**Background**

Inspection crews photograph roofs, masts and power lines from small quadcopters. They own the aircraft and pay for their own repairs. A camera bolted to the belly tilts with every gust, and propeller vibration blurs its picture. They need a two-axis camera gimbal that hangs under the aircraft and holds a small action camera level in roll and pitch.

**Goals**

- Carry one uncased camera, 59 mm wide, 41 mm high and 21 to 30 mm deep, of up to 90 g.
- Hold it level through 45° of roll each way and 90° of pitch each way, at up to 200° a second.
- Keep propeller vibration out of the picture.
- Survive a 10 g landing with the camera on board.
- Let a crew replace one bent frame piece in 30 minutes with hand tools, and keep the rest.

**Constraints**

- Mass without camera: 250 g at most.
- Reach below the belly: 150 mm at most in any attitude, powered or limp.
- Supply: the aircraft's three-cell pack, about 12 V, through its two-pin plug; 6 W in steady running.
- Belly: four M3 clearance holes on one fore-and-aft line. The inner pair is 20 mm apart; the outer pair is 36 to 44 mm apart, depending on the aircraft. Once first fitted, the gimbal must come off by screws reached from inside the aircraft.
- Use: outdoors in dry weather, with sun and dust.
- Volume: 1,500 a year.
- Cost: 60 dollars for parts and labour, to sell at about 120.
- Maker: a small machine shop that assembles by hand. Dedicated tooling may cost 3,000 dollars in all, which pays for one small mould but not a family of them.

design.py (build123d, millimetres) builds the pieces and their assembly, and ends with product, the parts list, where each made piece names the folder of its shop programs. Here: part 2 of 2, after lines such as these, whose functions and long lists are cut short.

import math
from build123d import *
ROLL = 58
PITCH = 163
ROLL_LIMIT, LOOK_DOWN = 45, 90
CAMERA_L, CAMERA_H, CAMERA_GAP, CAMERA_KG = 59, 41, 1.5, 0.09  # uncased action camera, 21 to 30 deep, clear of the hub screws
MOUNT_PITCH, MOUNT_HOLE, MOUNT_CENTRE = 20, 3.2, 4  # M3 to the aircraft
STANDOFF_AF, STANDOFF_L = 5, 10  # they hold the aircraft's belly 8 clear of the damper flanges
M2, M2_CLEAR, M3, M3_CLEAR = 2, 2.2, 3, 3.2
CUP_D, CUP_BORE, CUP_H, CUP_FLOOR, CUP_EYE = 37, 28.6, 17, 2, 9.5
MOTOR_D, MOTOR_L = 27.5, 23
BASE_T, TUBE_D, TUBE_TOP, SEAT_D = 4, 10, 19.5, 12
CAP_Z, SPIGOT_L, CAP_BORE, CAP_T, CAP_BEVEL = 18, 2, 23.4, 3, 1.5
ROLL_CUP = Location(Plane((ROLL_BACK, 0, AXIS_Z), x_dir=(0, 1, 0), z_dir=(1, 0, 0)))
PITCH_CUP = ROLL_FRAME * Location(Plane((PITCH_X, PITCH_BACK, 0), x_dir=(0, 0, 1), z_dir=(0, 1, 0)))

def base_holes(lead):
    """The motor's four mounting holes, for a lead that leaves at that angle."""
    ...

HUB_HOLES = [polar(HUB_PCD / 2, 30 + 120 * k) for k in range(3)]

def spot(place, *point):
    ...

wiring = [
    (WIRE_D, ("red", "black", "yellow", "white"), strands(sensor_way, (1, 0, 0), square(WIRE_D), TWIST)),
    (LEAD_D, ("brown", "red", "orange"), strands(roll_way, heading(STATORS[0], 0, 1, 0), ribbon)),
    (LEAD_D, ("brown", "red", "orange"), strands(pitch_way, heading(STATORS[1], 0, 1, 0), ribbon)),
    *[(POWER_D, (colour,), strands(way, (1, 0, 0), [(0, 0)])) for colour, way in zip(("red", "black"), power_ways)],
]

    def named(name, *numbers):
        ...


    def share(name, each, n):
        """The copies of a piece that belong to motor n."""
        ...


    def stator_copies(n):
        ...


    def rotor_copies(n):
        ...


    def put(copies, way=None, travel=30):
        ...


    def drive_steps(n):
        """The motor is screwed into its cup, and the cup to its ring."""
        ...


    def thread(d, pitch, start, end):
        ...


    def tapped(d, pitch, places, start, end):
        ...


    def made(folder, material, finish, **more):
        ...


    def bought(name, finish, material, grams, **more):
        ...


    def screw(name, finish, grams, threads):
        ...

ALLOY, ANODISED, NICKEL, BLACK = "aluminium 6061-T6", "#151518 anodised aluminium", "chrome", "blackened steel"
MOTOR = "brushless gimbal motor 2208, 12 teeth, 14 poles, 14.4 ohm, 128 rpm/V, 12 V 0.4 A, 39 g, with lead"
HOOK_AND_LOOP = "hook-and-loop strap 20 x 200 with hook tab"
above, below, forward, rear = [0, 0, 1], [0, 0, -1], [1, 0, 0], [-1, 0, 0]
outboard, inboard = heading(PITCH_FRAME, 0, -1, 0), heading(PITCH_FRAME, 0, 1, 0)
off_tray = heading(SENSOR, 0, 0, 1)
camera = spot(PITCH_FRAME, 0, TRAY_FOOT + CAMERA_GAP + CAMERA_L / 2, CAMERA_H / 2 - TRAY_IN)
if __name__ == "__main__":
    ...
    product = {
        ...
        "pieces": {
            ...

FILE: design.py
            "Pitch bracket": made("pitch_bracket", ALLOY, ANODISED),
            "Hub arm": made("hub_arm", ALLOY, ANODISED),
            "Camera tray": made("camera_tray", ALLOY, ANODISED),
            "Lens plate": made("lens_plate", "phenolic laminate", "black plastic"),
            "Motor cup": made("motor_cup", ALLOY, ANODISED),
            "Controller": made("controller", "FR4", "#14508c plastic"),
            "Sensor board": made("sensor_board", "FR4", "#14508c plastic"),
            "Sensor pad": made("sensor_pad", "foam", "black foam"),
            "Motor base": bought(MOTOR, ANODISED, "aluminium", 6, threads=tapped(M3, 0.5, base_holes(0), 0, BASE_T)),
            "Stator stack": bought(MOTOR, "#5b6166 steel", "steel", 9.7),
            "Winding": bought(MOTOR, "#9a4a22 copper", "copper", 4.5),
            "Bearing outer": bought(MOTOR, "steel", "steel", 0.6),
            "Bearing inner": bought(MOTOR, "steel", "steel", 0.2),
            "Rotor cap": bought(MOTOR, "#272c31 anodised aluminium", "aluminium", 3.5,
                                threads=tapped(M2, 0.4, HUB_HOLES, MOTOR_L, MOTOR_L - CAP_T)),
            "Flux ring": bought(MOTOR, BLACK, "steel", 7),
            "Magnet north": bought(MOTOR, NICKEL, "neodymium", 0.38),
            "Magnet south": bought(MOTOR, NICKEL, "neodymium", 0.38),
            "Motor shaft": bought(MOTOR, "stainless steel", "steel", 1.3),
            "Shim": bought(MOTOR, "brass", "brass", 0.03),
            "Circlip": bought(MOTOR, BLACK, "spring steel", 0.03),
            "Base screw": screw("countersunk cross screw M3x6, head 5", NICKEL, 0.37, thread(M3, 0.5, -1.2, -6)),
            "Tray screw": screw("wafer head cross screw M2x10", BLACK, 0.28, thread(M2, 0.4, 0, -10)),
            "Ring screw": screw("JIS B1111 pan head cross screw M2x8", BLACK, 0.25, thread(M2, 0.4, 0, -8)),
            "Post screw": screw("JIS B1111 pan head cross screw M2x8", BLACK, 0.25, thread(M2, 0.4, 0, -8)),
            "Bracket screw": screw("JIS B1111 pan head cross screw M2x10", BLACK, 0.3, thread(M2, 0.4, 0, -10)),
            "Hub screw": screw("JIS B1111 pan head cross screw M2x5", NICKEL, 0.19, thread(M2, 0.4, 0, -5)),
            # The plate gives these 1.8 of thread, which holds more than the nylon shank does
            "Board screw": bought("nylon pan head cross screw M3x6", "black plastic", "PA6", 0.1, threads=thread(M3, 0.5, 0, -6)),
            "Standoff": bought("brass hexagon standoff M3x10, 5 across flats, tapped through", "brass", "brass", 1.3,
                               threads=tapped(M3, 0.5, [(0, 0)], 0, STANDOFF_L)),
            "Mount screw": screw("pan head cross screw M3x6", NICKEL, 0.65, thread(M3, 0.5, 0, -6)),
            "Board spacer": bought("nylon spacer 3.2 x 6 x 3", "white plastic", "PA6", 0.07),
            "USB socket": bought("USB mini-B socket", NICKEL, "steel", 0.9),
            "Receiver header": bought("angled pin header 3 x 2, 2.54 mm", "black plastic", "PBT", 0.6),
            "Motor header": bought("angled pin header 1 x 3, 2.54 mm, 3 A", "black plastic", "PBT", 0.2),
            "Motor plug": bought("crimp plug 1 x 3, 2.54 mm, 3 A", "black plastic", "PBT", 0.4),
            "Sensor socket": bought("Molex PicoBlade 53261 socket, 4 poles", "#efe9da plastic", "PA6", 0.15),
            "Sensor plug": bought("Molex PicoBlade 51021 plug, 4 poles", "#efe9da plastic", "PA6", 0.1),
            "Power plug": bought("JST RCY plug, 2 poles, 12 V 3 A", "#e8404a plastic", "PA6", 0.6),
            "Post tie": bought("cable tie 2.5 x 100", "black plastic", "PA6", 0.2),
            "Bracket tie": bought("cable tie 2.5 x 60", "black plastic", "PA6", 0.15),
            "Arm tie": bought("cable tie 2.5 x 60", "black plastic", "PA6", 0.1),
            "Power tie": bought("cable tie 2.5 x 60", "black plastic", "PA6", 0.1),
            "Strap": bought(HOOK_AND_LOOP, "#2f6fdc fabric", "fabric", 1.6),
            "Hook tab": bought(HOOK_AND_LOOP, "#1c1c1e fabric", "fabric", 0.4),
            "Safety cord": bought("braided polyester cord 1.5 x 150, knotted and trimmed", "#f08a24 fabric", "fabric", 0.15),
        },
        "bodies": {
            "base": ["Airframe plate-1"],
            "roll": [*rotor_copies(1), "Hub arm-1", *share("Hub screw", 3, 1), "Pitch bracket-1", *named("Bracket screw", 1, 2), "Bracket tie-1",
                     "Motor cup-2", *share("Ring screw", 3, 2), *share("Base screw", 4, 2), *stator_copies(2)],
            "pitch": [*rotor_copies(2), "Hub arm-2", *share("Hub screw", 3, 2), "Camera tray-1", *named("Tray screw", 1, 2), "Arm tie-1",
                      "Sensor board-1", "Sensor pad-1", "Sensor socket-2", "Sensor plug-2", "Lens plate-1", "Strap-1", "Hook tab-1"],
        },
        # The mounting kit is packed loose. Four screws go into the airframe plate's holes and slots through its windows, once and for all,
        # and are held by an offset driver while the standoffs are spun on from outside; the other four come from inside the aircraft.
        "beside": [*named("Standoff", *range(1, 5)), *named("Mount screw", *range(1, 9))],
        "joins": [
            *[[ball, plate, "snap"] for ball in named("Damper", 1, 2, 3, 4) for plate in ("Airframe plate-1", "Suspended plate-1")],
            *[[part, "Controller-1", "solder"] for part in ("USB socket-1", "Receiver header-1", "Motor header-1", "Motor header-2", "Sensor socket-1")],
            ["Sensor socket-2", "Sensor board-1", "solder"],
            # The plugs are held by their contact springs
            *[[f"{kind} plug-{n}", f"{kind} {seat}-{n}", "press"] for kind, seat in (("Motor", "header"), ("Sensor", "socket")) for n in (1, 2)],
            ["Sensor pad-1", "Camera tray-1", "glue"], ["Sensor board-1", "Sensor pad-1", "glue"],  # the tape's own adhesive
            ["Post tie-1", "Roll post-1", "tie"], ["Bracket tie-1", "Pitch bracket-1", "tie"], ["Arm tie-1", "Hub arm-2", "tie"],
            ["Power tie-1", "Controller-1", "tie"],
            # Slack in use; it catches the gimbal if the dampers pull out
            ["Safety cord-1", "Airframe plate-1", "tie"], ["Safety cord-1", "Suspended plate-1", "tie"],
            # The strap's eye is welded shut round the plate's bar; the tab is sewn to its other end and hooks into the pile
            ["Strap-1", "Lens plate-1", "tie"], ["Hook tab-1", "Strap-1", "sew"],
        ],
        # No stops. The controller keeps to 45 of roll and 90 of pitch each way. With both at once, the deepest camera clears the
        # suspended plate by 3.8 where it lies against the hub, and by 1.3 when it is strapped 3 further out; the tray clears the dampers by 3.
        "joints": [
            {"name": "roll", "type": "hinge", "on": "base", "moves": "roll", "at": spot(ROLL_CUP, 0, 0, CUP_H), "axis": forward,
             "range": [-ROLL_LIMIT - ROLL, 0], "after": {"pitch": -PITCH}},
            {"name": "pitch", "type": "hinge", "on": "roll", "moves": "pitch", "at": spot(PITCH_CUP, 0, 0, CUP_H), "axis": inboard,
             "range": [-LOOK_DOWN - PITCH, 0]},
        ],
        # 0.075 N m an ampere: 0.4 A running, 12 V over 14.4 ohm at stall. Weight and camera ask 0.012 of roll and 0.007 of pitch.
        "drives": [{"joint": joint, "by": [f"Winding-{n}", f"Flux ring-{n}"], "rated": 0.03, "peak": 0.06, "speed": 200, "brake": False}
                   for n, joint in ((1, "roll"), (2, "pitch"))],
        "tools": [{"on": "Camera tray-1", "at": camera, "payload_kg": CAMERA_KG}],
        "cables": [{"d": d, "finish": f"{colour} plastic", "through": through} for d, colours, wires in wiring for colour, through in zip(colours, wires)],
        "order": [
            drive_steps(1), drive_steps(2),
            # The sensor lead goes in with the controller, laid across its back: its plugs don't pass between board and plate afterwards
            {"group": "controller", "steps": [
                put("Controller-1"), put(["USB socket-1", "Receiver header-1", "Motor header-1", "Motor header-2", "Sensor socket-1"], below, 10),
                {"put": ["Power tie-1"], "in_place": "tied"}, put("Sensor plug-1", forward, 10)]},
            {"group": "cradle", "steps": [
                put("Camera tray-1"), put("Hub arm-2", outboard, 10), put(named("Tray screw", 1, 2), outboard, 15),
                put("Sensor pad-1", off_tray, 10), put("Sensor board-1", off_tray, 10), put("Sensor socket-2", off_tray, 10)]},
            {"group": "yoke", "steps": [
                put("@drive 2"), put("Hub arm-1", rear, 10), put(named("Bracket screw", 1, 2), rear, 15)]},
            put("Suspended plate-1"),
            put("@drive 1", above), put(named("Post screw", 1, 2), below, 10),
            put(named("Board spacer", 1, 2, 3, 4), below, 10), put("@controller", below, 10),
            put(named("Board screw", 1, 2, 3, 4), below, 10),
            {"put": ["@yoke"], "path": [[5, 0, 0], [5, 0, 60]]}, put(share("Hub screw", 3, 1), forward, 10),
            put("@cradle", inboard, 10), put(share("Hub screw", 3, 2), inboard, 10),
            put(named("Motor plug", 1, 2), rear, 10), put("Sensor plug-2", outboard, 5),
            put("Power plug-1", [0, -1, 0]),
            {"put": ["Post tie-1", "Bracket tie-1", "Arm tie-1"], "in_place": "tied"},
            put(named("Damper", 1, 2, 3, 4), below, 25), put("Airframe plate-1", below, 10),
            {"put": ["Safety cord-1"], "in_place": "tied"},
            {"put": ["Strap-1"], "in_place": "threaded"}, {"put": ["Lens plate-1"], "along": "Strap-1"},
            {"put": ["Hook tab-1"], "in_place": "tied"},  # folded back and pressed on
            put(named("Standoff", *range(1, 5)), above, 5), put(named("Mount screw", *range(1, 9)), above, 5),
        ],
        "show": [
            {"move": {"pitch": -PITCH}, "seconds": 1.1},
            {"move": {"roll": -ROLL}, "seconds": 0.6},
            {"move": {"roll": -ROLL - ROLL_LIMIT, "pitch": -PITCH - 30}, "seconds": 0.8},
            {"move": {"roll": ROLL_LIMIT - ROLL, "pitch": 45 - PITCH}, "seconds": 1.2},
            {"move": {"roll": -ROLL, "pitch": -PITCH - LOOK_DOWN}, "seconds": 1.3},
            {"move": {"pitch": -PITCH}, "seconds": 1},
        ],
        "spec": {
            "grams": 215,
            "volts": 12, "watts": 6,
            "loads": [{"on": "Camera tray-1", "newtons": round(10 * 9.81 * CAMERA_KG), "way": above, "at": camera}],  # a 10 g landing
            "mates": [["Airframe plate-1", f"holes {MOUNT_PITCH}"]],
        },
    }
